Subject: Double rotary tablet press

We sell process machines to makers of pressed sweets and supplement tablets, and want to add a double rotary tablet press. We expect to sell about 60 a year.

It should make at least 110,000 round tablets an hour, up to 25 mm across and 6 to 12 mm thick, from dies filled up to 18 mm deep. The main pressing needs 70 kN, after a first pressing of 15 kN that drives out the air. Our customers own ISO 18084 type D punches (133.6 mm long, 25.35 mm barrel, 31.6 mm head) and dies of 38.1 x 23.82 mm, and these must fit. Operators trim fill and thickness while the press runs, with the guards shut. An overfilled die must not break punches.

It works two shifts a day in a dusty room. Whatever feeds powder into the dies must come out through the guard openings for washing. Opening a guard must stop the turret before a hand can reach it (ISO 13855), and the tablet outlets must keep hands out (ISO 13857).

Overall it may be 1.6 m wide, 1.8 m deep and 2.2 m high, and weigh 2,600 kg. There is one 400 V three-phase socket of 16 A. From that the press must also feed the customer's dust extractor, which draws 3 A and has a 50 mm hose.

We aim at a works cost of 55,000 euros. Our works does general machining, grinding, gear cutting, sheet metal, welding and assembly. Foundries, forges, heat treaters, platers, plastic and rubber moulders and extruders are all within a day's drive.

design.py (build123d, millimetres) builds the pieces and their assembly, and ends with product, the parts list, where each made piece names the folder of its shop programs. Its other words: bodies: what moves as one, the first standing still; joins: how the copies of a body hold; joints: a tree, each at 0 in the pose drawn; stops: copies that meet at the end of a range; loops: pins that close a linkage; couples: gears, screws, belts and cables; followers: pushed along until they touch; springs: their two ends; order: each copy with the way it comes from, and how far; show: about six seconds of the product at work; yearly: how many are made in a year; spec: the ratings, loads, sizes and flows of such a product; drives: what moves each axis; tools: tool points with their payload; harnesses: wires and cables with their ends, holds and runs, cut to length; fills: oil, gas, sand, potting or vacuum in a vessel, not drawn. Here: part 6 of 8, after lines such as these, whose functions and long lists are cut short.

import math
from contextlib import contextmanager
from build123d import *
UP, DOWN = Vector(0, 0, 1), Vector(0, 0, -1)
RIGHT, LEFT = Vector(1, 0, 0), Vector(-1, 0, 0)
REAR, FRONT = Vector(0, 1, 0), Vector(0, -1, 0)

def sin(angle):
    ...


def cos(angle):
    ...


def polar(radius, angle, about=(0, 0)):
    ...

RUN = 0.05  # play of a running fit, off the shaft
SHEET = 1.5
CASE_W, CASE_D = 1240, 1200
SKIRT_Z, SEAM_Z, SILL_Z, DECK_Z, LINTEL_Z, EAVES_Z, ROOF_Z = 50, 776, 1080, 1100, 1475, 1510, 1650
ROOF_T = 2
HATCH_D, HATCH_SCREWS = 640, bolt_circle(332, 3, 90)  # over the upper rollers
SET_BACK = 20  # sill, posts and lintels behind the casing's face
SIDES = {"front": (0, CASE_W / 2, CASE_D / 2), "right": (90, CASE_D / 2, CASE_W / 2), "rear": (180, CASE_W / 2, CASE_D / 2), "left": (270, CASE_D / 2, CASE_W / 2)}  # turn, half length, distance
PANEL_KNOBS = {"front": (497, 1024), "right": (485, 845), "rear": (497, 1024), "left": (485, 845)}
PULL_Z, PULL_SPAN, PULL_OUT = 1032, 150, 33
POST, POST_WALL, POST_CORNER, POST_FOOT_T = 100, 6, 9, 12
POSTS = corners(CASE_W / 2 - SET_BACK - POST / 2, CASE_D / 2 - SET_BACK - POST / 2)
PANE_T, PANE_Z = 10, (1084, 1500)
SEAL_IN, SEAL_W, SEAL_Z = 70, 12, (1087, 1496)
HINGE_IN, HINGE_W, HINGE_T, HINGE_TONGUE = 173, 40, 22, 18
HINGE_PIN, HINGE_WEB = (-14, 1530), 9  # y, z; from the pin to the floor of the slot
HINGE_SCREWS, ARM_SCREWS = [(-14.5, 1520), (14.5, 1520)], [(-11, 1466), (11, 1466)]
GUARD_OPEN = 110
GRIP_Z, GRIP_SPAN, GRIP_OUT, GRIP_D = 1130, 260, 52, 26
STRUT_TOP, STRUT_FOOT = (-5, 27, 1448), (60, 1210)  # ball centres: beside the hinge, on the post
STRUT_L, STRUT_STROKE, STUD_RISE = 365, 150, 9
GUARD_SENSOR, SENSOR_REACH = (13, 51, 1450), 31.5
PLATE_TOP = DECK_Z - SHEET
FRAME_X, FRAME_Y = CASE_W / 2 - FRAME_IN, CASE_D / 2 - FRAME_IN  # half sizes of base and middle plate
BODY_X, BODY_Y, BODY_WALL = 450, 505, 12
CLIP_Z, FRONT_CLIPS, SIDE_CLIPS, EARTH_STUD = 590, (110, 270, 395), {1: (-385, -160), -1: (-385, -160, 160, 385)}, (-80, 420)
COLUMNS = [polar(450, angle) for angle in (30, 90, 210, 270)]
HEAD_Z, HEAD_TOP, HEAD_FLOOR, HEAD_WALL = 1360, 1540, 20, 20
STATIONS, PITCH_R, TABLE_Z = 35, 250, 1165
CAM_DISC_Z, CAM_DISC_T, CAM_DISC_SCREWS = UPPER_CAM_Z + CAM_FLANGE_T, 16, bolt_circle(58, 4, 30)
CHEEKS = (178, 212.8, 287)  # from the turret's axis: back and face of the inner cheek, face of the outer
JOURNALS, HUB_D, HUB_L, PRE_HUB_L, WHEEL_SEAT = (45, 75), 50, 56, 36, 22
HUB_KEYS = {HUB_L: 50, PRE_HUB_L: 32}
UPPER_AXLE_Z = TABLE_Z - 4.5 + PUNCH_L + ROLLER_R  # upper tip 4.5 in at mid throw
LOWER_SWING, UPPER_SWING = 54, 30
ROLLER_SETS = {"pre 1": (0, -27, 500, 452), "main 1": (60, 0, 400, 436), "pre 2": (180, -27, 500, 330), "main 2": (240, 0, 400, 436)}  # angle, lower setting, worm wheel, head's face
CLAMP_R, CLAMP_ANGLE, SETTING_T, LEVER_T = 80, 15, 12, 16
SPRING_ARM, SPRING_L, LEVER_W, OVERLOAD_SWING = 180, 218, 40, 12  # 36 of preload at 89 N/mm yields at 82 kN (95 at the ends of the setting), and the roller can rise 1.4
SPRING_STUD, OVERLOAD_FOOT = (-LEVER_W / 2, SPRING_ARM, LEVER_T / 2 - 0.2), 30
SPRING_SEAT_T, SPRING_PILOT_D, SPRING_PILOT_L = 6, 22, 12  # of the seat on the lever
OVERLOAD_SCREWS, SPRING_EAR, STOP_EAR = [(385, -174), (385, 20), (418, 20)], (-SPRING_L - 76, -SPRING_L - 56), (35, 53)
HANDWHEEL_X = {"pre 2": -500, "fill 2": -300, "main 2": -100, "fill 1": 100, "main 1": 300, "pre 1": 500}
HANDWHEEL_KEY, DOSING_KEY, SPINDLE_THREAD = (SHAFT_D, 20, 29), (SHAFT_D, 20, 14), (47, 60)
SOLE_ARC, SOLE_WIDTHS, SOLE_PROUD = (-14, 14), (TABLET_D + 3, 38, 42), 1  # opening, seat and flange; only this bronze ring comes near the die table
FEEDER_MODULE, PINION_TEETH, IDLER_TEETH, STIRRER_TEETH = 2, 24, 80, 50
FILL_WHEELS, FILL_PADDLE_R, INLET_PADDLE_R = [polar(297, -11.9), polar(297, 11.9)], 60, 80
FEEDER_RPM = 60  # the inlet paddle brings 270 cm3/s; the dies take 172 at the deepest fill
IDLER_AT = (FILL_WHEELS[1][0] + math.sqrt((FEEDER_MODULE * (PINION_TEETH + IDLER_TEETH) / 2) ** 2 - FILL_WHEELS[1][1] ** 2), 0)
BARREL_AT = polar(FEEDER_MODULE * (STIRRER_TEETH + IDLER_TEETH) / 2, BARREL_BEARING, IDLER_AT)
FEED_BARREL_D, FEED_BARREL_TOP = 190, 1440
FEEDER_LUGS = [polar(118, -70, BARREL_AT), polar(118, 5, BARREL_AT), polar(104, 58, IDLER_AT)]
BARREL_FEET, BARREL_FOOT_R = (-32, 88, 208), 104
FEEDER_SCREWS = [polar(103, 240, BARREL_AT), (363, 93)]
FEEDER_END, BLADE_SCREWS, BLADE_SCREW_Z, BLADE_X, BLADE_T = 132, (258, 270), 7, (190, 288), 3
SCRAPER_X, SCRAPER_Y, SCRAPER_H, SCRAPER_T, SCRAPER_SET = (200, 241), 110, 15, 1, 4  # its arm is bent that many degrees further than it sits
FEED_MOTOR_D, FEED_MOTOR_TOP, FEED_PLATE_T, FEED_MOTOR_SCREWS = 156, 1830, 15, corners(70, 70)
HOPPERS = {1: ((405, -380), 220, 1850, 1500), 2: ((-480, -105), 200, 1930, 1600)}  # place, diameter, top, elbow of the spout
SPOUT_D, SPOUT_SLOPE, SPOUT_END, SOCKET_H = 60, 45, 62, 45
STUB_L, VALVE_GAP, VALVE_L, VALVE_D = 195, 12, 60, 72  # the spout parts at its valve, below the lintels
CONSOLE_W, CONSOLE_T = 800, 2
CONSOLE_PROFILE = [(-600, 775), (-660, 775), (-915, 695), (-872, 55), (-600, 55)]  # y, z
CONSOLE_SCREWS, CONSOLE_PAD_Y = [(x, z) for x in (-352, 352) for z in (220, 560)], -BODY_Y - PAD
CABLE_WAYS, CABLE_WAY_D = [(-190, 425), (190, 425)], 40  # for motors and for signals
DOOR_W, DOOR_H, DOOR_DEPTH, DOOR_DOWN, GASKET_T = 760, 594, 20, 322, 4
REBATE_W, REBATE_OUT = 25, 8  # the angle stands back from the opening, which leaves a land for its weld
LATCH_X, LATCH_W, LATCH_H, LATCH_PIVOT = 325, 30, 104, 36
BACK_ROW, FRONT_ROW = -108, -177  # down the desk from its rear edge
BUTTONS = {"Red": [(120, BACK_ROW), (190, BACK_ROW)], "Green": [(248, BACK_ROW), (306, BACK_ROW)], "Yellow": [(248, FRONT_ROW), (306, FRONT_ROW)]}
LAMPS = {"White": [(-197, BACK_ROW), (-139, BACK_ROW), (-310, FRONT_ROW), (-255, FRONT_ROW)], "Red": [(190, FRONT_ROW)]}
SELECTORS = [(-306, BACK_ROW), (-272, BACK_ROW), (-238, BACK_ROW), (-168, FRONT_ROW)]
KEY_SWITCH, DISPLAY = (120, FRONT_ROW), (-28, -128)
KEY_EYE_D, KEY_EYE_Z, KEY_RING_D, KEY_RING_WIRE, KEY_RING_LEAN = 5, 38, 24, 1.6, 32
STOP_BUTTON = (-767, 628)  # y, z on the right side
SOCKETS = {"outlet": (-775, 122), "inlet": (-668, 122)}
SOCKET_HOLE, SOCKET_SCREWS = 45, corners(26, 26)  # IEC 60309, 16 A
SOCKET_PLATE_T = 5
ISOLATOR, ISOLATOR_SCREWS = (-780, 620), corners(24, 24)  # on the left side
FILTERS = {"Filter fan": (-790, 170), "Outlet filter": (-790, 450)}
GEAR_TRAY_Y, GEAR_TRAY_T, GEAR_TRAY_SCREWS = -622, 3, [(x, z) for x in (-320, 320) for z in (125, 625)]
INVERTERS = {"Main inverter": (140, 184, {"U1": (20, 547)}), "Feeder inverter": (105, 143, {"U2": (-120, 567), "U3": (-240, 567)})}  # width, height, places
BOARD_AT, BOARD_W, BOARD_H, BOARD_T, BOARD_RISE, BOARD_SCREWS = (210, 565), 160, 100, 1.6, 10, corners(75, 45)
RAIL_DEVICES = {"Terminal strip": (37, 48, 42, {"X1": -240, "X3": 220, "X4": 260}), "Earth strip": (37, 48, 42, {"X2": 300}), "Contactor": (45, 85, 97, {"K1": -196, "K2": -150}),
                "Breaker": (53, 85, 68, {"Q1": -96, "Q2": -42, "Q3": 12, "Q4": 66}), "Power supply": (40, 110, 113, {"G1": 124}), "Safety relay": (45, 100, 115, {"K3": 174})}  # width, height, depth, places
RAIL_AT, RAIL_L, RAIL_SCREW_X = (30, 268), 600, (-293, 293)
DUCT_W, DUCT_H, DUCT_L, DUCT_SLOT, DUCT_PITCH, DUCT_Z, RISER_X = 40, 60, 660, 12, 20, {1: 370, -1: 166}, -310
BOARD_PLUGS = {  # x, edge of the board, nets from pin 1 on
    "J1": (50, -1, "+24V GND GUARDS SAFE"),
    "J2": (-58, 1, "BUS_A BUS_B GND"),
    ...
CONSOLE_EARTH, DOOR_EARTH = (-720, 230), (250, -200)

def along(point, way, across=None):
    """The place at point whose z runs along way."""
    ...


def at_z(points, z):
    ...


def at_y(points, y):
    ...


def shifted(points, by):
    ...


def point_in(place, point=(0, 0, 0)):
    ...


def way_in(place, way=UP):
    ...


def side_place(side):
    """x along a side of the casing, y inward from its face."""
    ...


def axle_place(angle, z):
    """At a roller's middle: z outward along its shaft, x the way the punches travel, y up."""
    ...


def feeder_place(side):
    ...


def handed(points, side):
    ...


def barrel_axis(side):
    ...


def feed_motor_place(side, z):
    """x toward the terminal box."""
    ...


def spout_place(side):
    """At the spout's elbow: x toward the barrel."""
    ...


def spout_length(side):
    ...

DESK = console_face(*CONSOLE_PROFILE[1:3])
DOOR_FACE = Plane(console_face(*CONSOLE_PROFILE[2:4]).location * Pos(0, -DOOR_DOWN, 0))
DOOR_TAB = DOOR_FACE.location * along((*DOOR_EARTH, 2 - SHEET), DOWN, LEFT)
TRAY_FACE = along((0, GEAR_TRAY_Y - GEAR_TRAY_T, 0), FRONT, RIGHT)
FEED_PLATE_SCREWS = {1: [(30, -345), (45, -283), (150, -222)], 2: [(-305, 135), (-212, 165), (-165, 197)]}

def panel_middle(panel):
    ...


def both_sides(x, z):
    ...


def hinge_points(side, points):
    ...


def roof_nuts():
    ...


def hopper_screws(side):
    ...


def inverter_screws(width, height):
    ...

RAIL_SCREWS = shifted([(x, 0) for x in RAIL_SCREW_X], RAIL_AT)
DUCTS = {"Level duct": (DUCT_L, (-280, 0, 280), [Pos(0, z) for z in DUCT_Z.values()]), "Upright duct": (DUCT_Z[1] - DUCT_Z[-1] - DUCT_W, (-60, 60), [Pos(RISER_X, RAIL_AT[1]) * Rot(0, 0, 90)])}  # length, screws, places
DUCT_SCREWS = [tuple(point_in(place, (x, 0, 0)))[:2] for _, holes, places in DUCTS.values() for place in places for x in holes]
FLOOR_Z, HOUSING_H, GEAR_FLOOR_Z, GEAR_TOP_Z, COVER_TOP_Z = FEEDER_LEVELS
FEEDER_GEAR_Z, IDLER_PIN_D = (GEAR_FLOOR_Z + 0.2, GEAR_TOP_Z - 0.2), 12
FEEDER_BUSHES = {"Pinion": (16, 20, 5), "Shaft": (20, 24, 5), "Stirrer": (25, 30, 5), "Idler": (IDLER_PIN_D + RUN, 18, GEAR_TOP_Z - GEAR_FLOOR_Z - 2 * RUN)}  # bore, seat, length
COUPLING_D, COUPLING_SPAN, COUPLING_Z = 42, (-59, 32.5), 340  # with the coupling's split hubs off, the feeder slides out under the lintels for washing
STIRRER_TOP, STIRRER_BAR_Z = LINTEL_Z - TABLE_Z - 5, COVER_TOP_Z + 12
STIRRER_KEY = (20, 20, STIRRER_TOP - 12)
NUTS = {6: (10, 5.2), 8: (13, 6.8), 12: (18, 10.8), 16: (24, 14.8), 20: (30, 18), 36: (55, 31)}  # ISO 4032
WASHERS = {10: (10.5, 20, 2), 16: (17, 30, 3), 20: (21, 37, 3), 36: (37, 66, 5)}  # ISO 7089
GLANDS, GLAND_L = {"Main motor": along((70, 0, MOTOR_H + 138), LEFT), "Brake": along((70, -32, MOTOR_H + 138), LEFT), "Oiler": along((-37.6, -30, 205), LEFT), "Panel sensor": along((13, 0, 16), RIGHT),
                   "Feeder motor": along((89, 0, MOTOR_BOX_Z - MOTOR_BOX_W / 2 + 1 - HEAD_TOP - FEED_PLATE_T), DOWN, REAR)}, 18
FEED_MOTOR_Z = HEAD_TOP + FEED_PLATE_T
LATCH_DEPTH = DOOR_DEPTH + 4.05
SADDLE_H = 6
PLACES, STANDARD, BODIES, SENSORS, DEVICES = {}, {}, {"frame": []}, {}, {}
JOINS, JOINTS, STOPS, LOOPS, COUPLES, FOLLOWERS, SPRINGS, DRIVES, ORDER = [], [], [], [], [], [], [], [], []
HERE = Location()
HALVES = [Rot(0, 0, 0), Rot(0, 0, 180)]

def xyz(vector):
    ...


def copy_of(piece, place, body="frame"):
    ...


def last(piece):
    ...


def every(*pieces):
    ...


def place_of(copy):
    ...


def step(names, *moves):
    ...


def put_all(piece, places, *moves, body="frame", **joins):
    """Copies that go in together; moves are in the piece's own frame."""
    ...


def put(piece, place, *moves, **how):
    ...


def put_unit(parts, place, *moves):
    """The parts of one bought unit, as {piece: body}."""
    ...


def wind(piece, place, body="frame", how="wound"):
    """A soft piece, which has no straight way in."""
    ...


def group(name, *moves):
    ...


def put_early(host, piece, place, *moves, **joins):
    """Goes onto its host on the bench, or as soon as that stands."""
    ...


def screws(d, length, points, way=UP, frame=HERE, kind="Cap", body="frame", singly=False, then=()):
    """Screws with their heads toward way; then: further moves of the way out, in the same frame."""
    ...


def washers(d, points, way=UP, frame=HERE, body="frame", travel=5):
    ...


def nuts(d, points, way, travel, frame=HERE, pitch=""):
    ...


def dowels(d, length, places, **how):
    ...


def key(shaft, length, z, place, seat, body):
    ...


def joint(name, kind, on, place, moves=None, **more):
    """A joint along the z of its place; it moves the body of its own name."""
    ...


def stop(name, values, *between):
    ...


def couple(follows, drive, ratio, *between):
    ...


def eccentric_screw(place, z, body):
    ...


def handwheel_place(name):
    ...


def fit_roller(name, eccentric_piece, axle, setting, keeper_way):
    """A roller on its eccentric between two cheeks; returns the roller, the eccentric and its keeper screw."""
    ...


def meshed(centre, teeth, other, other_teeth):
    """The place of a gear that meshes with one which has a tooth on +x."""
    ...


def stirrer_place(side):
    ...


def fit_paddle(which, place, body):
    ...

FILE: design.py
def fit_feeder(side, end):
    plan, stirrer_at, stirrer = feeder_place(side), stirrer_place(side), f"feeder {side}"
    idler_at, paddle_z = plan * Pos(*IDLER_AT, 0), Pos(0, 0, FLOOR_Z + 0.3)
    pinions = {f"{stirrer} paddle {k}": plan * meshed(centre, PINION_TEETH, IDLER_AT, IDLER_TEETH) for k, centre in enumerate(FILL_WHEELS, 1)}
    with group(f"{end.lower()} feeder", UP * (SOLE_PROUD + 0.5), way_in(plan, RIGHT) * 620):  # the sole is lifted over the posts
        plate = put(f"{end} gear plate", plan)
        put_all("Pinion bush", [place * Pos(0, 0, HOUSING_H) for place in pinions.values()], UP * 20, press=plate)
        put("Shaft bush", stirrer_at * Pos(0, 0, HOUSING_H), UP * 20, press=plate)
        dowels(IDLER_PIN_D, 20, [idler_at * Pos(0, 0, HOUSING_H)], press=plate)
        with group(f"{stirrer} bushed idler", UP * 20):
            idler = put("Idler gear", idler_at, body=f"{stirrer} idler")
            put("Idler bush", idler_at * Pos(0, 0, GEAR_FLOOR_Z + RUN), UP * 12, body=f"{stirrer} idler", press=idler)
        with group(f"{stirrer} geared shaft", UP * 40):
            put("Stirrer shaft", stirrer_at, body=stirrer)
            gear = put("Stirrer gear", stirrer_at, DOWN * 35, body=stirrer)
        fit_paddle("Inlet", stirrer_at * paddle_z, stirrer)
        for body, place in pinions.items():
            pinion = put("Paddle pinion", place, UP * 40, body=body)
            fit_paddle("Filling", place * paddle_z, body)
            joint(body, "hinge", "frame", place * Pos(0, 0, GEAR_FLOOR_Z))
            couple(body, f"{stirrer} idler", -IDLER_TEETH / PINION_TEETH, pinion, idler)
        with group(f"{stirrer} housing with sole", DOWN * 25):
            housing = put(f"{end} feeder housing", plan)
            put("Feeder sole", plan, DOWN * 10, press=housing)
        with group(f"{stirrer} bushed cover", UP * 340):
            cover, under_lip = put(f"{end} feeder cover", plan), along((0, 0, GEAR_TOP_Z + FEEDER_BUSHES["Pinion"][2]), DOWN)
            put_all("Pinion bush", [place * under_lip for place in pinions.values()], UP * 10, press=cover)
            put("Stirrer bush", stirrer_at * under_lip, UP * 10, press=cover)
        screws(6, 30, at_z(handed(FEEDER_SCREWS, side), COVER_TOP_Z), UP, plan)
        put("V-ring", stirrer_at * Pos(0, 0, COVER_TOP_Z), UP * 280, body=stirrer, press=last("Stirrer shaft"))
        put("Stirrer bar", stirrer_at * along((0, 0, STIRRER_BAR_Z), REAR), UP * 90, body=stirrer, press=last("Stirrer shaft"))
        put("Take off blade", plan * Pos(0, -FEEDER_END - BLADE_T / 2, 0), FRONT * 15)
        screws(5, 10, [(x, -FEEDER_END - BLADE_T, BLADE_SCREW_Z) for x in BLADE_SCREWS], FRONT, plan, "Button")
        put("Scraper", plan, REAR * 15)
        screws(5, 8, [(x, FEEDER_END + SCRAPER_T, BLADE_SCREW_Z) for x in BLADE_SCREWS], REAR, plan)
    put_all("Knurled screw", [plan * Pos(*lug, COVER_TOP_Z) for lug in handed(FEEDER_LUGS, side)], UP * 60)

    elbow, centre = spout_place(side), plan * Pos(*handed([BARREL_AT], side)[0], COVER_TOP_Z)
    feet = [centre * Rot(0, 0, angle if side == 1 else -angle) for angle in BARREL_FEET]
    downhill = elbow * along((0, 0, 0), (cos(SPOUT_SLOPE), 0, -sin(SPOUT_SLOPE)), (-sin(SPOUT_SLOPE), 0, -cos(SPOUT_SLOPE)))
    valve_at = downhill * Pos(0, 0, spout_length(side) - STUB_L - VALVE_GAP / 2)
    with group(f"{end.lower()} barrel with stub", UP * 340):
        barrel = put(f"{end} barrel", along(centre.position, UP, way_in(elbow, RIGHT)))
        put_all("Barrel foot", feet, DOWN * 10, weld=barrel)
        stub = put("Barrel stub", valve_at * Pos(0, 0, VALVE_GAP / 2), DOWN * 120, weld=barrel)
    screws(5, 8, [point_in(foot, (BARREL_FOOT_R, 0, 3)) for foot in feet])
    valve = put_unit({"Spout flap": f"{stirrer} valve", "Spout valve": "frame"}, valve_at, DOWN * 60)
    JOINS.append([valve[1], stub, "clamp"])
    with group(f"{end.lower()} spout with socket", way_in(downhill, DOWN) * 60):
        spout = put(f"{end} spout", downhill * HALVES[1], clamp=valve[1])
        socket = put("Spout socket", elbow, UP * 40, weld=spout)
        put("Spout seal", elbow * Pos(0, 0, SOCKET_H), UP * 10, glue=socket)
    joint(f"{stirrer} valve", "hinge", "frame", valve_at * along((0, 0, 0), REAR), range=[0, 90], holds_by=valve)  # the unit's own detent
    put("Barrel lid", Pos(*barrel_axis(side), FEED_BARREL_TOP), UP * 110, rests=barrel)
    joint(stirrer, "hinge", "frame", stirrer_at * Pos(0, 0, GEAR_TOP_Z))
    joint(f"{stirrer} idler", "hinge", "frame", idler_at * Pos(0, 0, GEAR_FLOOR_Z))
    couple(f"{stirrer} idler", stirrer, -STIRRER_TEETH / IDLER_TEETH, idler, gear)


def fit_feeders():
    for side, end in zip(HOPPERS, ("Front", "Rear")):
        fit_feeder(side, end)


def fit_overload(name, axle):
    """The lever that an upper main roller is clamped to; past the set force it yields against the spring and trips the sensor."""
    angle, _, _, face = ROLLER_SETS[name]
    body, arm = f"{name} overload", axle * Pos(0, SPRING_ARM, face + LEVER_T / 2 - PITCH_R)
    near, far = [-LEVER_W / 2 - SPRING_SEAT_T - length for length in (0, SPRING_L)]
    put("Overload bracket", Rot(0, 0, angle) * Pos(0, 0, HEAD_TOP), UP * 30)
    screws(10, 45, at_z(OVERLOAD_SCREWS, HEAD_TOP + OVERLOAD_FOOT), UP, Rot(0, 0, angle))
    with group(f"{name} lever with seat", way_in(axle) * 90):
        lever = put("Overload lever", axle * Pos(0, 0, face + 0.2 - PITCH_R), body=body)
        seat = put("Lever spring seat", arm * along((near, 0, 0), LEFT), UP * 50, body=body)
    with group(f"{name} spring on its seat", way_in(axle, LEFT) * 13, UP * 70):
        pilot = put("Fixed spring seat", arm * along((far, 0, 0), RIGHT))
        spring = put("Overload spring", arm * along((far, 0, 0), RIGHT), UP * SPRING_L)
    for d, length, tip, ear, way, rise in ((16, 60, far - 7, SPRING_EAR[0], LEFT, 0), (12, 45, LEVER_W / 2, STOP_EAR[1], RIGHT, -15)):
        with group(f"{name} screw M{d} with nut", way_in(axle, way) * length):
            screws(d, length, [Vector(tip, rise, 0) + way * length], way, arm, "Hex")
            nuts(d, [Vector(ear, rise, 0) + way * NUTS[d][1]], -way, length, arm)
    SENSORS[body] = put("Sensor", arm * along((STOP_EAR[1], 15, 0), RIGHT), UP * 40)
    joint(body, "hinge", "frame", axle * Pos(0, 0, face - PITCH_R), range=[0, OVERLOAD_SWING])
    stop(body, [0], lever, last("Hex screw M12x45"))
    stop(body, [OVERLOAD_SWING], seat, pilot)
    SPRINGS.append({"copy": spring, "from": ["frame", xyz(point_in(arm, (far, 0, 0)))], "to": [body, xyz(point_in(arm, (near, 0, 0)))]})
    return body


def fit_head():
    put_all("Column", [Pos(*point, 0) for point in COLUMNS], UP * 700)
    with group("head with rollers", UP * 300):
        head = put("Head", HERE)
        for name, (angle, _, _, face) in ROLLER_SETS.items():
            axle, body, main = axle_place(angle, UPPER_AXLE_Z), f"upper {name} eccentric", name.startswith("main")
            if main:
                for journal, mouth, way in ((JOURNALS[0], CHEEKS[1] - 1, DOWN), (JOURNALS[1], CHEEKS[2] + 0.5, UP), (JOURNALS[1], face - 2, DOWN)):
                    put(f"Needle bearing {journal}", axle * along((0, 0, mouth - PITCH_R), way, REAR), DOWN * 35, RIGHT * 180, press=head)
            piece, hub = ("Upper main eccentric", HUB_L) if main else ("Short upper eccentric" if name == "pre 2" else "Upper eccentric", PRE_HUB_L)
            _, shaft, _ = fit_roller(f"upper {name}", piece, axle, -UPPER_SWING, FRONT)
            holder, seat = fit_overload(name, axle) if main else "frame", face + (LEVER_T if main else 0) - PITCH_R
            plate_at = axle * Rot(0, 0, -UPPER_SWING) * Pos(0, 0, seat)
            key(HUB_D, HUB_KEYS[hub], hub / 2, plate_at, shaft, body)
            plate = put("Main setting plate" if main else "Setting plate", plate_at, UP * 100, body=body)
            eccentric_screw(plate_at, hub, body)
            washer = washers(16, [(*polar(CLAMP_R, CLAMP_ANGLE), seat + SETTING_T)], UP, axle, holder)[0]
            clamp = screws(16, 30, [(*polar(CLAMP_R, CLAMP_ANGLE), seat + SETTING_T + WASHERS[16][2])], UP, axle, "Hex", holder)[0]
            joint(body, "hinge", holder, axle, range=[0, 2 * UPPER_SWING], holds_by=[washer, plate])
            stop(body, [0, 2 * UPPER_SWING], plate, clamp)
    washers(36, at_z(COLUMNS, HEAD_TOP), travel=60)
    nuts(36, at_z(COLUMNS, HEAD_TOP + WASHERS[36][2]), UP, 60)
    screws(10, 35, at_z(CAM_DISC_SCREWS, HEAD_Z + HEAD_FLOOR))


def fit_feeder_motors():
    for side, end in zip(HOPPERS, ("Front", "Rear")):
        body, flange, coupling_at = f"feeder {side}", feed_motor_place(side, FEED_MOTOR_Z), stirrer_place(side) * Pos(0, 0, COUPLING_Z)
        key(*STIRRER_KEY, stirrer_place(side), BODIES[body][0], body)
        coupling = put("Feeder coupling", coupling_at, UP * 40, body=body, clamp=BODIES[body][0])
        put(f"{end} motor plate", Pos(*barrel_axis(side), HEAD_TOP), UP * 120)
        screws(10, 35, at_z(FEED_PLATE_SCREWS[side], FEED_MOTOR_Z))
        motor = [copy_of("Feeder motor", flange), copy_of("Feeder motor output", coupling_at, body)]
        step(motor, UP * 170)
        JOINS.append([coupling, motor[1], "clamp"])
        screws(8, 25, at_z(FEED_MOTOR_SCREWS, 10), UP, flange)
        DRIVES.append({"joint": body, "by": motor, "rated": 80, "peak": 120, "speed": 6 * FEEDER_RPM, "brake": False})  # 0.55 kW through the planetary stages, 23:1 at 92% efficiency


def strut_ends(side, hand):
    """The ball centres of a gas strut, in its side's frame: the rod's on the post, the tube's on the guard."""
    half = SIDES[side][1]
    return Vector(hand * (half - SET_BACK - POST - STUD_RISE), *STRUT_FOOT), Vector(hand * (half - HINGE_IN + STRUT_TOP[0]), *STRUT_TOP[1:])


def guard_sensor(side):
    """In its side's frame, behind the hinge that is next to a post with cables."""
    (turn, half, _), (x, y, z) = SIDES[side], GUARD_SENSOR
    return Vector((half - HINGE_IN + x) * (-1 if turn % 180 else 1), y, z)


def fit_guard(side):
    wall, body, size = side_place(side), f"{side} guard", "Front" if SIDES[side][1] == CASE_W / 2 else "Side"
    hinge_x, outward = SIDES[side][1] - HINGE_IN, way_in(side_place(side), FRONT)
    hinges = [wall * Pos(x, *HINGE_PIN) for x in (-hinge_x, hinge_x)]
    blocks = put_all("Hinge block", hinges, FRONT * 30)
    screws(5, 12, at_y(hinge_points(side, HINGE_SCREWS), ROOF_T + 3), REAR, wall, then=(REAR * 90, DOWN * 480))
    for hand, lug in ((-1, "Left"), (1, "Right")):
        foot, top = strut_ends(side, hand)
        axis, name = (top - foot).normalized(), f"{body} {lug.lower()} strut"
        across = axis.cross(LEFT * hand).cross(axis)
        unit = [copy_of("Ball stud", wall * along(foot, LEFT * hand)), copy_of("Strut rod", wall * along(foot, axis, across), name),
                copy_of("Strut tube", wall * along(top, -axis, -across), f"{name} tube"), copy_of("Ball stud", wall * along(top, RIGHT * hand), body)]
        step(unit, way_in(wall, LEFT) * (hand * 10), outward * 100)
        put(f"{lug} strut lug", wall * Pos(hand * hinge_x, PANE_T, STRUT_TOP[2]), LEFT * (hand * 8), FRONT * 70, body=body)
        joint(name, "ball", "frame", wall * along(foot, axis), range=[-45, 45])
        joint(f"{name} tube", "slide", name, wall * along(top, axis), range=[STRUT_L - (top - foot).length - stroke for stroke in (STRUT_STROKE, 0)])
        LOOPS.append({"between": [f"{name} tube", body], "type": "ball", "at": xyz(point_in(wall, top))})
    with group(f"{side} pane with handle", outward * 100):
        pane_at, grip_at = [wall * along((0, 0, z), FRONT, RIGHT) for z in (PANE_Z[0], GRIP_Z)]
        sheet = put(f"{size} pane", pane_at, body=body)
        put(f"{size} seal", wall * along((0, PANE_T, SEAL_Z[0]), FRONT, RIGHT), DOWN * 10, body=body, glue=sheet)
        ends = [copy_of(piece, grip_at * half * Pos(-GRIP_SPAN / 2, 0, 0), body) for half in HALVES for piece in ("Grip end", "Grip cap")]
        step([*ends, copy_of("Grip tube", grip_at * along((0, 0, GRIP_OUT), RIGHT), body)], outward * 10)
        screws(8, 20, at_z(both_sides(GRIP_SPAN / 2, 0), -PANE_T), DOWN, grip_at, "Button", body)
    put_all("Hinge arm", hinges, FRONT * 70, body=body)
    for hinge, holder in zip(hinges, blocks):
        dowels(8, HINGE_W, [hinge * along((-HINGE_W / 2, 0, 0), RIGHT)], press=holder)
    screws(6, 30, at_y(hinge_points(side, ARM_SCREWS), PANE_T + 8), REAR, wall, body=body, then=(REAR * 60, DOWN * 420))
    SENSORS[body] = put("Guard sensor", wall * along(guard_sensor(side), REAR), UP * 40)
    joint(body, "hinge", "frame", wall * along((0, *HINGE_PIN), LEFT), range=[0, GUARD_OPEN], holds_by=unit[1:3])  # the gas in both struts holds it open and, past centre, shut
    stop(body, [0], last(f"{size} seal"), "Deck-1")
    stop(body, [GUARD_OPEN], last("Hinge arm"), blocks[-1])

def fit_canopy():
    with group("canopy", UP * 760):
        with group("canopy frame"):
            posts = put_all("Corner post", [Pos(*point, DECK_Z) * Rot(0, 0, 90 * k) for k, point in enumerate(POSTS)])
            for post, place in zip(posts, PLACES["Corner post"]):
                put("Post foot", place, DOWN * 15, weld=post)
            for k, (side, (_, half, _)) in enumerate(SIDES.items()):
                wall, size = side_place(side), "Front" if half == CASE_W / 2 else "Side"
                tube = put(f"{size} lintel", wall * Pos(0, SET_BACK, LINTEL_Z), DOWN * 430, weld=posts[k - 2])
                JOINS.append([tube, posts[k - 1], "weld"])
                put(f"{size} roof rail", wall * Pos(0, ROOF_T, EAVES_Z), UP * 40, weld=tube)
                hand = math.copysign(1, guard_sensor(side).X)
                put("Sensor tab", wall * along(guard_sensor(side) + FRONT * 2, FRONT * hand, RIGHT * hand) * Pos(0, 0, -2), FRONT * 30, weld=tube)
        with group("roof with nuts", UP * 60):
            roof = put("Roof", Pos(0, 0, ROOF_Z))
            put_all("Clinch nut", [along((*point, ROOF_Z - ROOF_T), DOWN) for point in roof_nuts()], UP * 150, press=roof)
        for side in SIDES:
            fit_guard(side)
    for x, y in POSTS:
        screws(12, 40, [(x, y, PLATE_TOP - 24)], DOWN, then=(DOWN * 50, FRONT * math.copysign(100, y), RIGHT * math.copysign(150, x)))
    for size, (side, (centre, _, top, elbow)) in zip(("Large", "Small"), HOPPERS.items()):
        with group(f"{size.lower()} hopper", UP * 320):
            shell = put(f"{size} hopper shell", Pos(*centre, ROOF_Z))
            put(f"{size} hopper cone", Pos(*centre, elbow + SOCKET_H - 13), DOWN * 160, weld=shell)
            put(f"{size} hopper flange", Pos(*centre, ROOF_Z), DOWN * 130, weld=shell)
            put(f"{size} hopper rim", Pos(*centre, top - 3), UP * 10, weld=shell)
        screws(6, 10, at_z(shifted(hopper_screws(side), centre), ROOF_Z + 3), kind="Button")


def fit_panels():
    put("Roof hatch", Pos(0, 0, ROOF_Z), UP * 320)
    screws(6, 10, at_z(HATCH_SCREWS, ROOF_Z + ROOF_T), kind="Button")
    for piece, panel, side in (("Upper front panel", "upper front", "front"), ("Rear panel", "rear", "rear"), ("Right panel", "side", "right"), ("Left panel", "side", "left")):
        wall = side_place(side)
        face, moves = wall * along((0, 0, panel_middle(panel)), FRONT, RIGHT), [UP * 4.5, way_in(wall, FRONT) * 120][panel == "upper front":]
        if panel == "side":
            with group(f"{side} panel with handle", *moves):
                put(piece, face)
                put("Pull handle", wall * along((0, 0, PULL_Z), FRONT, RIGHT), UP * 10)
                screws(5, 10, at_y(both_sides(PULL_SPAN / 2, PULL_Z), SHEET), REAR, wall, "Button")
        else:
            step([copy_of(piece, face)], *moves)
        for point in at_y(both_sides(*PANEL_KNOBS[side]), 0):
            put_unit({"Star knob": "frame", "Star knob stud": "frame"}, wall * along(point, FRONT), UP * 100)


def fit_handwheels():
    for name in HANDWHEEL_X:
        body, place = f"{name} handwheel", handwheel_place(name)
        key(*HANDWHEEL_KEY, place, BODIES[body][0], body)
        put("Handwheel", place, UP * 70, body=body)
        put("Lock knob", place, UP * 40, body=body)


def fit_control(face, fixed, moving=None, kind=None, span=None):
    """A 22 mm control: its front goes through the sheet into the contact block."""
    body = f"{moving.lower()} {len(PLACES.get(moving, [])) + 1}" if moving else None
    put_unit({fixed: "frame", **({moving: body} if moving else {})}, face, UP * 40)
    step([copy_of("Contact block", face * Pos(0, 0, -CONSOLE_T))], way_in(face, DOWN) * 120, FRONT * 250)
    if moving:
        joint(body, kind, "frame", face, range=span, holds_by=[last(moving), last(fixed)])  # the unit's own detent, or a push button's return spring


def fit_switchgear():
    with group("switchgear on its plate", FRONT * 320):
        put("Mounting plate", TRAY_FACE * Pos(0, 0, -GEAR_TRAY_T))
        for piece, (width, height, places) in INVERTERS.items():
            DEVICES.update(zip(places, put_all(piece, [TRAY_FACE * Pos(*place) for place in places.values()], UP * 170)))
            screws(4, 10, [(*point, 5) for place in places.values() for point in shifted(inverter_screws(width, height), place)], UP, TRAY_FACE)
        rail = put("Top hat rail", TRAY_FACE * Pos(*RAIL_AT), UP * 170)
        for piece, (*_, places) in DUCTS.items():
            put_all(piece, [TRAY_FACE * place for place in places], UP * 170)
        screws(4, 8, at_z(RAIL_SCREWS, 1) + at_z(DUCT_SCREWS, 2), UP, TRAY_FACE, "Button")
        for piece, (*_, places) in RAIL_DEVICES.items():
            DEVICES.update(zip(places, put_all(piece, [TRAY_FACE * Pos(x, RAIL_AT[1]) for x in places.values()], UP * 170, snap=rail)))
        board_at = TRAY_FACE * Pos(*BOARD_AT, BOARD_RISE)
        put_all("Board pillar", [board_at * Pos(*point, -BOARD_RISE) for point in BOARD_SCREWS], UP * 170)
        put("Control board", board_at, UP * 170)
        screws(3, 6, at_z(BOARD_SCREWS, BOARD_T), UP, board_at)
    screws(8, 20, at_z(GEAR_TRAY_SCREWS, 0), UP, TRAY_FACE, "Button")


def fit_console():
    back_at, desk, opening = along((0, -CASE_D / 2, 0), FRONT, RIGHT), DESK.location, DOOR_FACE.location
    sides = [along((x, 0, 0), RIGHT, REAR) for x in (CONSOLE_W / 2 - CONSOLE_T, -CONSOLE_W / 2)]
    with group("console case", FRONT * 150):
        shell = put("Console shell", HERE)
        for piece, turn, reach in (("Level rebate", 0, DOOR_H), ("Upright rebate", 90, DOOR_W)):
            put_all(piece, [opening * half * Rot(0, 0, turn) * Pos(0, -reach / 2 - REBATE_OUT, -DOOR_DEPTH - CONSOLE_T) for half in HALVES], DOWN * 30, weld=shell)
        right = put("Right console side", sides[0], UP * 10, weld=shell)
        put("Socket plate", sides[0] * Pos(0, 0, -SOCKET_PLATE_T), DOWN * 40, weld=right)
        put("Earth stud", sides[0] * along((*CONSOLE_EARTH, 0), DOWN), UP * 40, weld=right)
        left = put("Left console side", sides[1], DOWN * 10, weld=shell)
        with group("console back with bosses", REAR * 40):
            back = put("Console back", back_at, weld=shell)
            put_all("Tray boss", [back_at * Pos(*point, CONSOLE_T) for point in GEAR_TRAY_SCREWS], UP * 10, weld=back)
    screws(10, 20, at_z(CONSOLE_SCREWS, CONSOLE_T), UP, back_at, singly=True)
    for colour, points in BUTTONS.items():
        for point in points:
            fit_control(desk * Pos(*point, 0), "Button collar", f"{colour} button", "slide", [-4, 0])
    for colour, points in LAMPS.items():
        for point in points:
            fit_control(desk * Pos(*point, 0), f"{colour} lamp")
    for point in SELECTORS:
        fit_control(desk * Pos(*point, 0), "Selector collar", "Selector knob", "hinge", [0, 90])
    fit_control(desk * Pos(*KEY_SWITCH, 0), "Key switch collar", "Switch key", "hinge", [0, 90])
    eye = desk * Pos(*KEY_SWITCH, KEY_EYE_Z - (KEY_EYE_D - KEY_RING_WIRE) / 2 + RUN)
    ring = wind("Key ring", eye * Rot(90 - KEY_RING_LEAN, 0, 0) * Pos(0, -KEY_RING_D / 2, 0), "switch key 1", "threaded")
    JOINS.append([ring, last("Switch key"), "linked"])
    put("Display", desk * Pos(*DISPLAY, 0), UP * 80, snap=shell)

    stop_at, outlet_at, inlet_at = [along((CONSOLE_W / 2, *point), RIGHT, REAR) for point in (STOP_BUTTON, *SOCKETS.values())]
    fit_control(stop_at, "Stop collar", "Stop button", "slide", [-4, 0])
    fit_switchgear()
    for piece, place in (("Outlet socket", outlet_at), ("Mains inlet", inlet_at)):
        put(piece, place, UP * 260)
        screws(4, 12, at_z(SOCKET_SCREWS, 5), UP, place, "Button")
    nose, _ = put_unit({"Connector nose": "frame", "Connector grip": "frame"}, inlet_at, UP * 260)
    JOINS.append([nose, last("Mains inlet"), "press"])  # plugged: its contact sleeves and the catch of its lid hold it
    for piece, point in FILTERS.items():
        put(piece, along((-CONSOLE_W / 2, *point), LEFT, FRONT), UP * 300, snap=left)
    isolator_at = along((-CONSOLE_W / 2, *ISOLATOR), LEFT, FRONT)
    put("Isolator switch", isolator_at, DOWN * 40, RIGHT * 250)
    handle = put_unit({"Isolator handle": "isolator", "Isolator plate": "frame"}, isolator_at, UP * 300)
    screws(4, 16, at_z(ISOLATOR_SCREWS, 6), UP, isolator_at, "Button")
    joint("isolator", "hinge", "frame", isolator_at, range=[0, 90], holds_by=handle)
    put_all("Grommet", [back_at * Pos(*point, -SHEET) for point in CABLE_WAYS], UP * 300, snap=last("Lower front panel"))


def fit_console_door():
    opening = DOOR_FACE.location
    put("Door gasket", opening * Pos(0, 0, -DOOR_DEPTH), UP * 40, glue=last("Level rebate"))
    door_at, latches = opening * Pos(0, 0, 2), {"left latch": -1, "right latch": 1}
    with group("console door with latches", way_in(opening) * 60):
        door = put("Console door", door_at, body="console door")
        put("Earth tab", DOOR_TAB, UP * 30, body="console door", weld=door)
        for name, hand in latches.items():
            pivot = door_at * Pos(hand * LATCH_X, LATCH_PIVOT, 0)
            unit = [copy_of("Latch case", door_at * Pos(hand * LATCH_X, 0, 0), "console door"), copy_of("Latch lever", pivot, name)]
            step(unit, way_in(opening) * 35)
            JOINS.append([unit[0], door, "snap"])
            put("Latch tongue", pivot * Rot(0, 0, 90 - hand * 90) * Pos(0, 0, -LATCH_DEPTH - 3), DOWN * 10, body=name)
            screws(5, 10, [(0, 0, -LATCH_DEPTH - 3)], DOWN, pivot, "Button", name)
            joint(name, "hinge", "console door", pivot * along((0, 0, 0), DOWN * hand), range=[0, 90], holds_by=unit)
    joint("console door", "slide", "frame", door_at, range=[0, 300], comes_out=True, after=dict.fromkeys(latches, 90))


def fit_console_pillars():
    put_all("Console pillar", [along(point, FRONT) for point in at_y(CONSOLE_SCREWS, CONSOLE_PAD_Y)], UP * 180)
    step([copy_of("Lower front panel", side_place("front") * along((0, 0, panel_middle("lower front")), FRONT, RIGHT))], UP * 4.5, FRONT * 120)


# ---------------------------------------------------------------- Wiring and hoses

HARNESSES = []
PHASE_COLOURS, EARTH = ("brown", "black", "grey"), "green-yellow"
TERMINALS = {  # each row: top or bottom face, x, height over the plate, pitch, marks
    "Terminal strip": [(face, x, 18, 6.2, marks) for face, x, marks in ((1, -9.3, "1 2 3"), (1, 9.3, "4 5 6"), (-1, -9.3, "7 8 9"), (-1, 9.3, "10 11 12"))],
    "Contactor": [(1, 0, 22, 10, "1 3 5"), (-1, 0, 22, 10, "2 4 6"), (1, 0, 45, 9, "A1 A2 21 22")],
    "Breaker": [(1, 0, 22, 17.5, "1 3 5"), (-1, 0, 22, 17.5, "2 4 6")],
    "Power supply": [(1, 0, 45, 7.5, "P M"), (-1, 0, 45, 7.5, "L1 L2 L3 PE")],
    "Safety relay": [(1, 0, 25, 5, "S11 S12 S21 S22"), (1, 0, 48, 5, "14 24 S33 S34"), (-1, 0, 25, 5, "A1 13 23 33"), (-1, 0, 48, 5, "A2 Y1 34")],
    "Main inverter": [(-1, 0, 35, 9, "L1 L2 L3 PE")],
}
TERMINALS.update({"Earth strip": TERMINALS["Terminal strip"], "Feeder inverter": TERMINALS["Main inverter"]})


def on_tray(x, z, height):
    return point_in(TRAY_FACE, (x, z, height))


def device_face(device, face, x, height):
    """On the top or bottom of a device on the mounting plate, with z outward."""
    piece = DEVICES[device].rpartition("-")[0]
    half = INVERTERS[piece][1] / 2 - 12 if piece in INVERTERS else RAIL_DEVICES[piece][1] / 2
    return place_of(DEVICES[device]) * along((x, face * half, height), REAR * face, RIGHT)


class Harness:
    def __init__(self, name):
        self.ends, self.holds, self.runs, self.wires, self.cables, self.spots = {}, {}, [], [], [], {}
        self.entry = {"name": name, "ends": self.ends, "holds": self.holds, "runs": self.runs, "wires": self.wires, "cables": self.cables}

    def __enter__(self):
        return self

    def __exit__(self, *_):
        HARNESSES.append({**self.entry, "after": ORDER[-1]["put"][0]})

    def end(self, name, copy, place, by, marks="", pitch=0, **more):
        """The wires leave along the z of its place, and its pins stand along x."""
        marks = marks.split()
        pins = {"pins": {mark: xyz(point_in(place, ((k - (len(marks) - 1) / 2) * pitch, 0, 0))) for k, mark in enumerate(marks)}} if marks else {}
        self.ends[name] = {"on": copy, "by": by, "at": xyz(place.position), "out": xyz(way_in(place)), "row": xyz(way_in(place, RIGHT)), **pins, **more}
        self.spots[name] = place.position
        return name

    def plug(self, ref):
        x, edge, _ = BOARD_PLUGS[ref]
        self.ends[ref], self.spots[ref] = {"board": last("Control board"), "ref": ref, "fitted_in_place": True, "keyed": "coding pins"}, point_in(PLACES["Control board"][0], (x, edge * (BOARD_H / 2 + 10), 5))
        return ref

    def fork(self, point, way=RIGHT, **by):
        name = f"h{len(self.holds) + 1}"
        self.holds[name] = {"at": xyz(point), "along": xyz(Vector(way).normalized()), **by}
        return name

    def tie(self, point, normal, way, bundle, stuck_on=None, screwed_in="Body-1", then=()):
        """A tie mount, and the tie round a bundle of that diameter; then: the rest of the mount's way out."""
        place = along(point, normal, way)
        moves = [UP * 20, *[way_in(place.inverse(), move) for move in then]]
        mount = put_early(stuck_on, "Stuck tie mount", place, *moves, glue=stuck_on) if stuck_on else put_early(screwed_in, "Screwed tie mount", place, *moves)
        return self.fork(point_in(place, (0, 0, SADDLE_H + bundle / 2)), way, tie=mount)

    def run(self, *via, **how):
        """Ends and holds in turn; between them the free length, and the points that the fitter leads it through."""
        self.runs.append({"via": [entry if isinstance(entry, (str, int)) else xyz(entry) for entry in via], **how})
        return via[-1]

    def cable(self, kind, d, first, second, cores=()):
        self.cables.append({"kind": kind, "d": d, "from": first, "to": second, **({"cores": [list(core) for core in cores]} if cores else {})})


def switchgear_wires():
    """Net, from, to, size and colour, amps."""
    phases = [("L", "inlet L1 L2 L3", "Q0 1 3 5", 4, 15), ("1L", "Q0 2 4 6", "X1 1 2 3", 4, 15), ("1L", "X1 4 5 6", "K1 1 3 5", 2.5, 11.5), ("2L", "K1 2 4 6", "K2 2 4 6", 2.5, 11.5),
              ("3L", "K2 1 3 5", "Q1 1 3 5", 2.5, 8.5), ("3L", "K2 1 3 5", "Q2 1 3 5", 1.5, 3.3), ("1L", "X1 7 8 9", "Q3 1 3 5", 1.5, 3), ("1L", "X1 10 11 12", "Q4 1 3 5", 1.5, 0.4),
              ("4L", "Q1 2 4 6", "U1 L1 L2 L3", 2.5, 8.5), ("5L", "Q2 2 4 6", "U3 L1 L2 L3", 1.5, 3.3), ("5L", "U3 L1 L2 L3", "U2 L1 L2 L3", 1.5, 1.8),
              ("6L", "Q3 2 4 6", "outlet L1 L2 L3", 1.5, 3), ("7L", "Q4 2 4 6", "G1 L1 L2 L3", 1.5, 0.4)]
    earths = [(1, "U1.PE", 2.5), (2, "U2.PE", 2.5), (3, "U3.PE", 2.5), (4, "body.1", 6), (7, "inlet.PE", 4), (8, "outlet.PE", 1.5), (9, "G1.PE", 1.5), (10, "console.1", 2.5), (11, "door.1", 2.5)]
    plus = [("G1.P", 1, 3.5), ("J1.1", 2, 2.5), ("K3.A1", 7, 0.4), ("K3.13", 8, 0.25), ("K3.23", 9, 0.25), ("K3.33", 10, 0.01), ("fan.P", 11, 0.25)]
    minus = [("G1.M", 1, 3.5), ("J1.2", 2, 2.5), ("K1.A2", 4, 0.25), ("K2.A2", 5, 0.25), ("K3.A2", 7, 0.4), ("fan.M", 8, 0.25)]
    control = [("COIL1", "K3.14", "K1.A1"), ("COIL2", "K3.24", "K2.A1"), ("CHECK1", "K3.S33", "K1.21"), ("CHECK2", "K1.22", "K2.21"), ("CHECK3", "K2.22", "K3.S34"), ("GUARDS", "K3.Y1", "J1.3"), ("SAFE", "K3.34", "J1.4"),
               *[(f"S{mark}", f"K3.S{mark}", f"stop.{mark}") for mark in (11, 12, 21, 22)]]

    def pin(row, k):
        return f"{row.split()[0]}.{row.split()[k]}"

    return ([(f"{net}{k}", pin(first, k), pin(second, k), f"{size} mm2 black 600 V", amps) for net, first, second, size, amps in phases for k in (1, 2, 3)]
            + [("PE", f"X2.{k}", other, f"{size} mm2 {EARTH}", 0) for k, other, size in earths] + [("GND>PE", "X4.3", "X2.5", f"1.5 mm2 {EARTH}", 0)]
            + [("+24V", f"X3.{k}", other, "0.75 mm2 blue", amps) for other, k, amps in plus] + [("GND", f"X4.{k}", other, "0.75 mm2 white", amps) for other, k, amps in minus]
            + [(*wire, "0.5 mm2 blue", 0.25) for wire in control])


def wire_switchgear():
    upper, lower = every("Level duct")
    ducts, stations, rows, middle = {1: upper, -1: lower}, [RISER_X, *range(-240, 321, 80)], {}, DUCT_H / 2
    wall, floor, used = CONSOLE_W / 2 - CONSOLE_T, CONSOLE_PROFILE[-1][1] + CONSOLE_T, {pin for wire in switchgear_wires() for pin in wire[1:3]}
    with Harness("Switchgear") as loom:
        forks = {face: [loom.fork(on_tray(x, z, middle)) for x in stations] for face, z in DUCT_Z.items()}

        def row(device, copy, place, marks, pitch):
            name = loom.end(f"{device} {marks.split()[0]}", copy, place, "ferrule", marks, pitch)
            rows.update({f"{device}.{mark}": f"{name}.{mark}" for mark in marks.split()})
            return name

        def branch(face, x, side, *via):
            """Out of the duct over or under the rail, by the nearest slot on that side."""
            slot = DUCT_PITCH * round(x / DUCT_PITCH)
            station, fork = min(zip(stations, forks[face]), key=lambda pair: abs(pair[0] - slot))
            loom.run(fork, *[on_tray(slot, DUCT_Z[face] + side * out, middle) for out in (0, DUCT_W / 2 + 6) if out or slot != station], *via, dressed=True)

        for device, copy in DEVICES.items():
            for face, x, height, pitch, marks in TERMINALS[copy.rpartition("-")[0]]:
                if used & {f"{device}.{mark}" for mark in marks.split()}:
                    place = device_face(device, face, x, height)
                    branch(1 if place.position.Z > RAIL_AT[1] else -1, place.position.X + x / 2, -face, row(device, copy, place, marks, pitch))
        branch(1, BOARD_AT[0] + BOARD_PLUGS["J1"][0], 1, loom.plug("J1"))

        bond = screws(8, 12, at_y([EARTH_STUD], -BODY_Y - 1), FRONT, kind="Hex", then=[LEFT * 450, REAR * 200, LEFT * 150])[0]
        branch(1, CABLE_WAYS[0][0] + 15, 1, on_tray(*CABLE_WAYS[0], 5) + Vector(8, 0, -8), on_tray(*CABLE_WAYS[0], -60) + Vector(8, 0, -8),
               loom.end("body", bond, along(*at_y([EARTH_STUD], -BODY_Y), LEFT, FRONT), "ring M8"))

        motor, brake_way = last("Main motor"), Vector(6, 0, 9)
        brake = loom.end("brake", motor, place_of(motor) * GLANDS["Brake"] * Pos(0, 0, GLAND_L), "screw", "1 2", 2, fitted_in_place=True)
        loom.run("U2 L1", 370, on_tray(*CABLE_WAYS[0], 5) + brake_way, on_tray(*CABLE_WAYS[0], -60) + brake_way, brake)
        loom.cable("2x0.75 cable 600 V", 5.6, "U2 L1", brake, [(f"5L{k}", f"L{k}", str(k), colour, 0.3) for k, colour in enumerate(PHASE_COLOURS[:2], 1)])

        isolator, ends = last("Isolator switch"), DUCT_L / 2 + 12
        riser = loom.run(forks[1][0], on_tray(RISER_X, 420, middle), loom.tie((-wall, -690, 500), RIGHT, UP, 11, "Left console side-1"), loom.fork((-366, -700, 555), UP), dressed=True)
        for face, marks in ((1, "1 3 5"), (-1, "2 4 6")):
            place = place_of(isolator) * along((0, 30 * face, -40), REAR * face, RIGHT)
            over = point_in(place, (0, 0, 35))
            loom.run(riser, *[over + REAR * 65] * (face > 0), over, row("Q0", isolator, place, marks, 13), dressed=True)

        contacts = last("Contact block")
        stop_at = place_of(contacts) * along((0, 0, -50), DOWN, RIGHT)
        loom.run(forks[1][-1], on_tray(ends + 25, DUCT_Z[1], middle), loom.tie((wall, -690, 520), LEFT, UP, 4.5, "Right console side-1"), (330, -730, 590), point_in(stop_at, (0, 0, 28)),
                 row("stop", contacts, stop_at, "11 12 21 22", 7), dressed=True)

        fan = last("Filter fan")
        fan_at = place_of(fan) * along((-62, 0, -40), LEFT, REAR)
        loom.run(forks[-1][0], on_tray(fan_at.position.X, DUCT_Z[-1], middle), row("fan", fan, fan_at, "P M", 7), dressed=True)

        corner = loom.run(forks[-1][-1], on_tray(ends + 8, DUCT_Z[-1], middle), loom.fork(on_tray(ends + 8, DUCT_Z[-1], 90), FRONT), dressed=True)
        for (name, (y, z)), piece in zip(SOCKETS.items(), ("Outlet socket", "Mains inlet")):
            loom.run(corner, (330, -725, z), (330, y, z), row(name, last(piece), place_of(last(piece)) * along((0, 0, -30), DOWN, RIGHT), "L1 L2 L3 PE", 9), dressed=True)
        stud = last("Earth stud")
        loom.run(corner, (wall - 5, CONSOLE_EARTH[0], DUCT_Z[-1]), loom.end("console", stud, place_of(stud) * Pos(0, 0, 3) * along((0, 0, 0), way_in(place_of(stud).inverse(), DOWN), UP), "ring M6"), dressed=True)
        sill = loom.tie((150, -760, floor), UP, FRONT, 4, "Console shell-1", then=[UP * 100, FRONT * 200])
        branch(-1, 160, -1, (150, -690, floor + 10), sill)
        loom.run(sill, 480, loom.end("door", "Earth tab-1", DOOR_TAB * along((3, 0, 5.4), RIGHT, REAR), "spade 6.3"))

        for face, duct in ducts.items():
            loom.run(*forks[face], dressed=True, **{"in": duct})
        loom.run(forks[1][0], forks[-1][0], dressed=True, **{"in": last("Upright duct")})
        loom.wires += [[net, rows.get(first, first), rows.get(second, second), *rest] for net, first, second, *rest in switchgear_wires()]
    nuts(6, [(0, 0, 4)], UP, 20, place_of(stud))
    for duct in every(*DUCTS):
        put(f"{duct.rpartition('-')[0]} cover", place_of(duct) * Pos(0, 0, DUCT_H), UP * 30, way_in(place_of(duct).inverse(), RIGHT) * 10, UP * 250, snap=duct)


def wire_bus():
    with Harness("Inverter bus") as loom:
        before = loom.plug("J2")
        for inverter in ("U1", "U2", "U3"):
            loom.end(inverter, DEVICES[inverter], device_face(inverter, 1, 0, 130), "ferrule", "1 2 3", 5)
            loom.run(before, *[loom.spots[end] + UP * 25 for end in (before, inverter)], inverter, dressed=True, cover="twisted")
            loom.wires += [[net, f"{before}.{k}", f"{inverter}.{k}", f"0.25 mm2 {colour}", 0.05] for k, net, colour in zip((1, 2, 3), BOARD_PLUGS["J2"][2].split(), ("green", "yellow", "white"))]
            before = inverter


def wire_desk():
    """The contact blocks share a chained supply; each has one wire of its own to the board."""
    desk, trunk = DESK.location, (BACK_ROW + FRONT_ROW) / 2
    halves = {"J3": ("Left desk", SELECTORS + LAMPS["White"], (130, 0, -90), (-168, -250, -305)), "J4": ("Right desk", [*sum(BUTTONS.values(), []), *LAMPS["Red"], KEY_SWITCH], (320,), (306, 248, 190, 120))}
    for ref, (name, controls, ties, stations) in halves.items():
        supply, *nets = BOARD_PLUGS[ref][2].split()
        with Harness(name) as loom:
            holds = [loom.tie(point_in(desk, (x, -45, -CONSOLE_T)), way_in(desk, DOWN), RIGHT, 7, "Console shell-1", then=[DOWN * 200, FRONT * 300]) for x in ties]
            forks = {x: loom.fork(point_in(desk, (x, trunk, -90))) for x in stations}
            if ref == "J3":
                holds.insert(2, loom.fork(point_in(desk, (DISPLAY[0] - 10, -45, -14))))
                display = loom.end("display", last("Display"), desk * along((*DISPLAY, -65), DOWN, RIGHT), "ferrule", "1 2 3", 5)
                loom.run(holds[2], point_in(desk, (DISPLAY[0], -80, -90)), point_in(desk, (*DISPLAY, -90)), display, dressed=True)
                loom.wires += [[nets[k + 7], f"{ref}.{k + 9}", f"display.{k}", "0.5 mm2 blue", 0.13] for k in (1, 2, 3)]
            loom.run(loom.plug(ref), loom.spots[ref] + UP * 90, *holds, point_in(desk, (ties[-1] + math.copysign(25, ties[-1]), -50, -90)), *forks.values(), dressed=True, cover="ties")
            before = f"{ref}.1"
            for pin, (x, y) in sorted(enumerate(controls, 2), key=lambda entry: -entry[1][0]):
                contacts = min(every("Contact block"), key=lambda copy: (place_of(copy).position - point_in(desk, (x, y, 0))).length)
                end = loom.end(nets[pin - 2].lower(), contacts, place_of(contacts) * along((0, 0, -50), DOWN, RIGHT), "ferrule", "1 2", 14)
                loom.run(forks[min(stations, key=lambda station: abs(station - x))], point_in(desk, (x, y, -82)), end, dressed=True)
                loom.wires += [[supply, before, f"{end}.1", "0.5 mm2 blue", 0.1], [nets[pin - 2], f"{ref}.{pin}", f"{end}.2", "0.5 mm2 blue", 0.02]]
                before = f"{end}.1"


def up_the_post(loom, way, bundle, between=(250,)):
    """The holds on a leg, with what lies between them, and in the post over it."""
    (x, y), side = way, math.copysign(1, way[0])
    leg, post = [min(every(*pieces), key=lambda copy: (place_of(copy).position - Vector(way)).length) for pieces in (("Left leg", "Right leg"), ("Corner post",))]
    on_leg = [loom.tie((side * FRAME_X, math.copysign(474, y), z), LEFT * side, UP, bundle, leg) for z in (730, 975)]
    return [on_leg[0], *between, on_leg[1], 550, (x, y, PLATE_TOP - 35), (x, y, DECK_Z + 30), loom.tie((side * (POSTS[0][0] - POST / 2 + POST_WALL), y, EAVES_Z - 30), RIGHT * side, UP, bundle, post, then=[UP * 100])]


def under_roof(loom, point, way, bundle):
    return loom.tie((*point, ROOF_Z - ROOF_T), DOWN, way, bundle, "Roof-1")
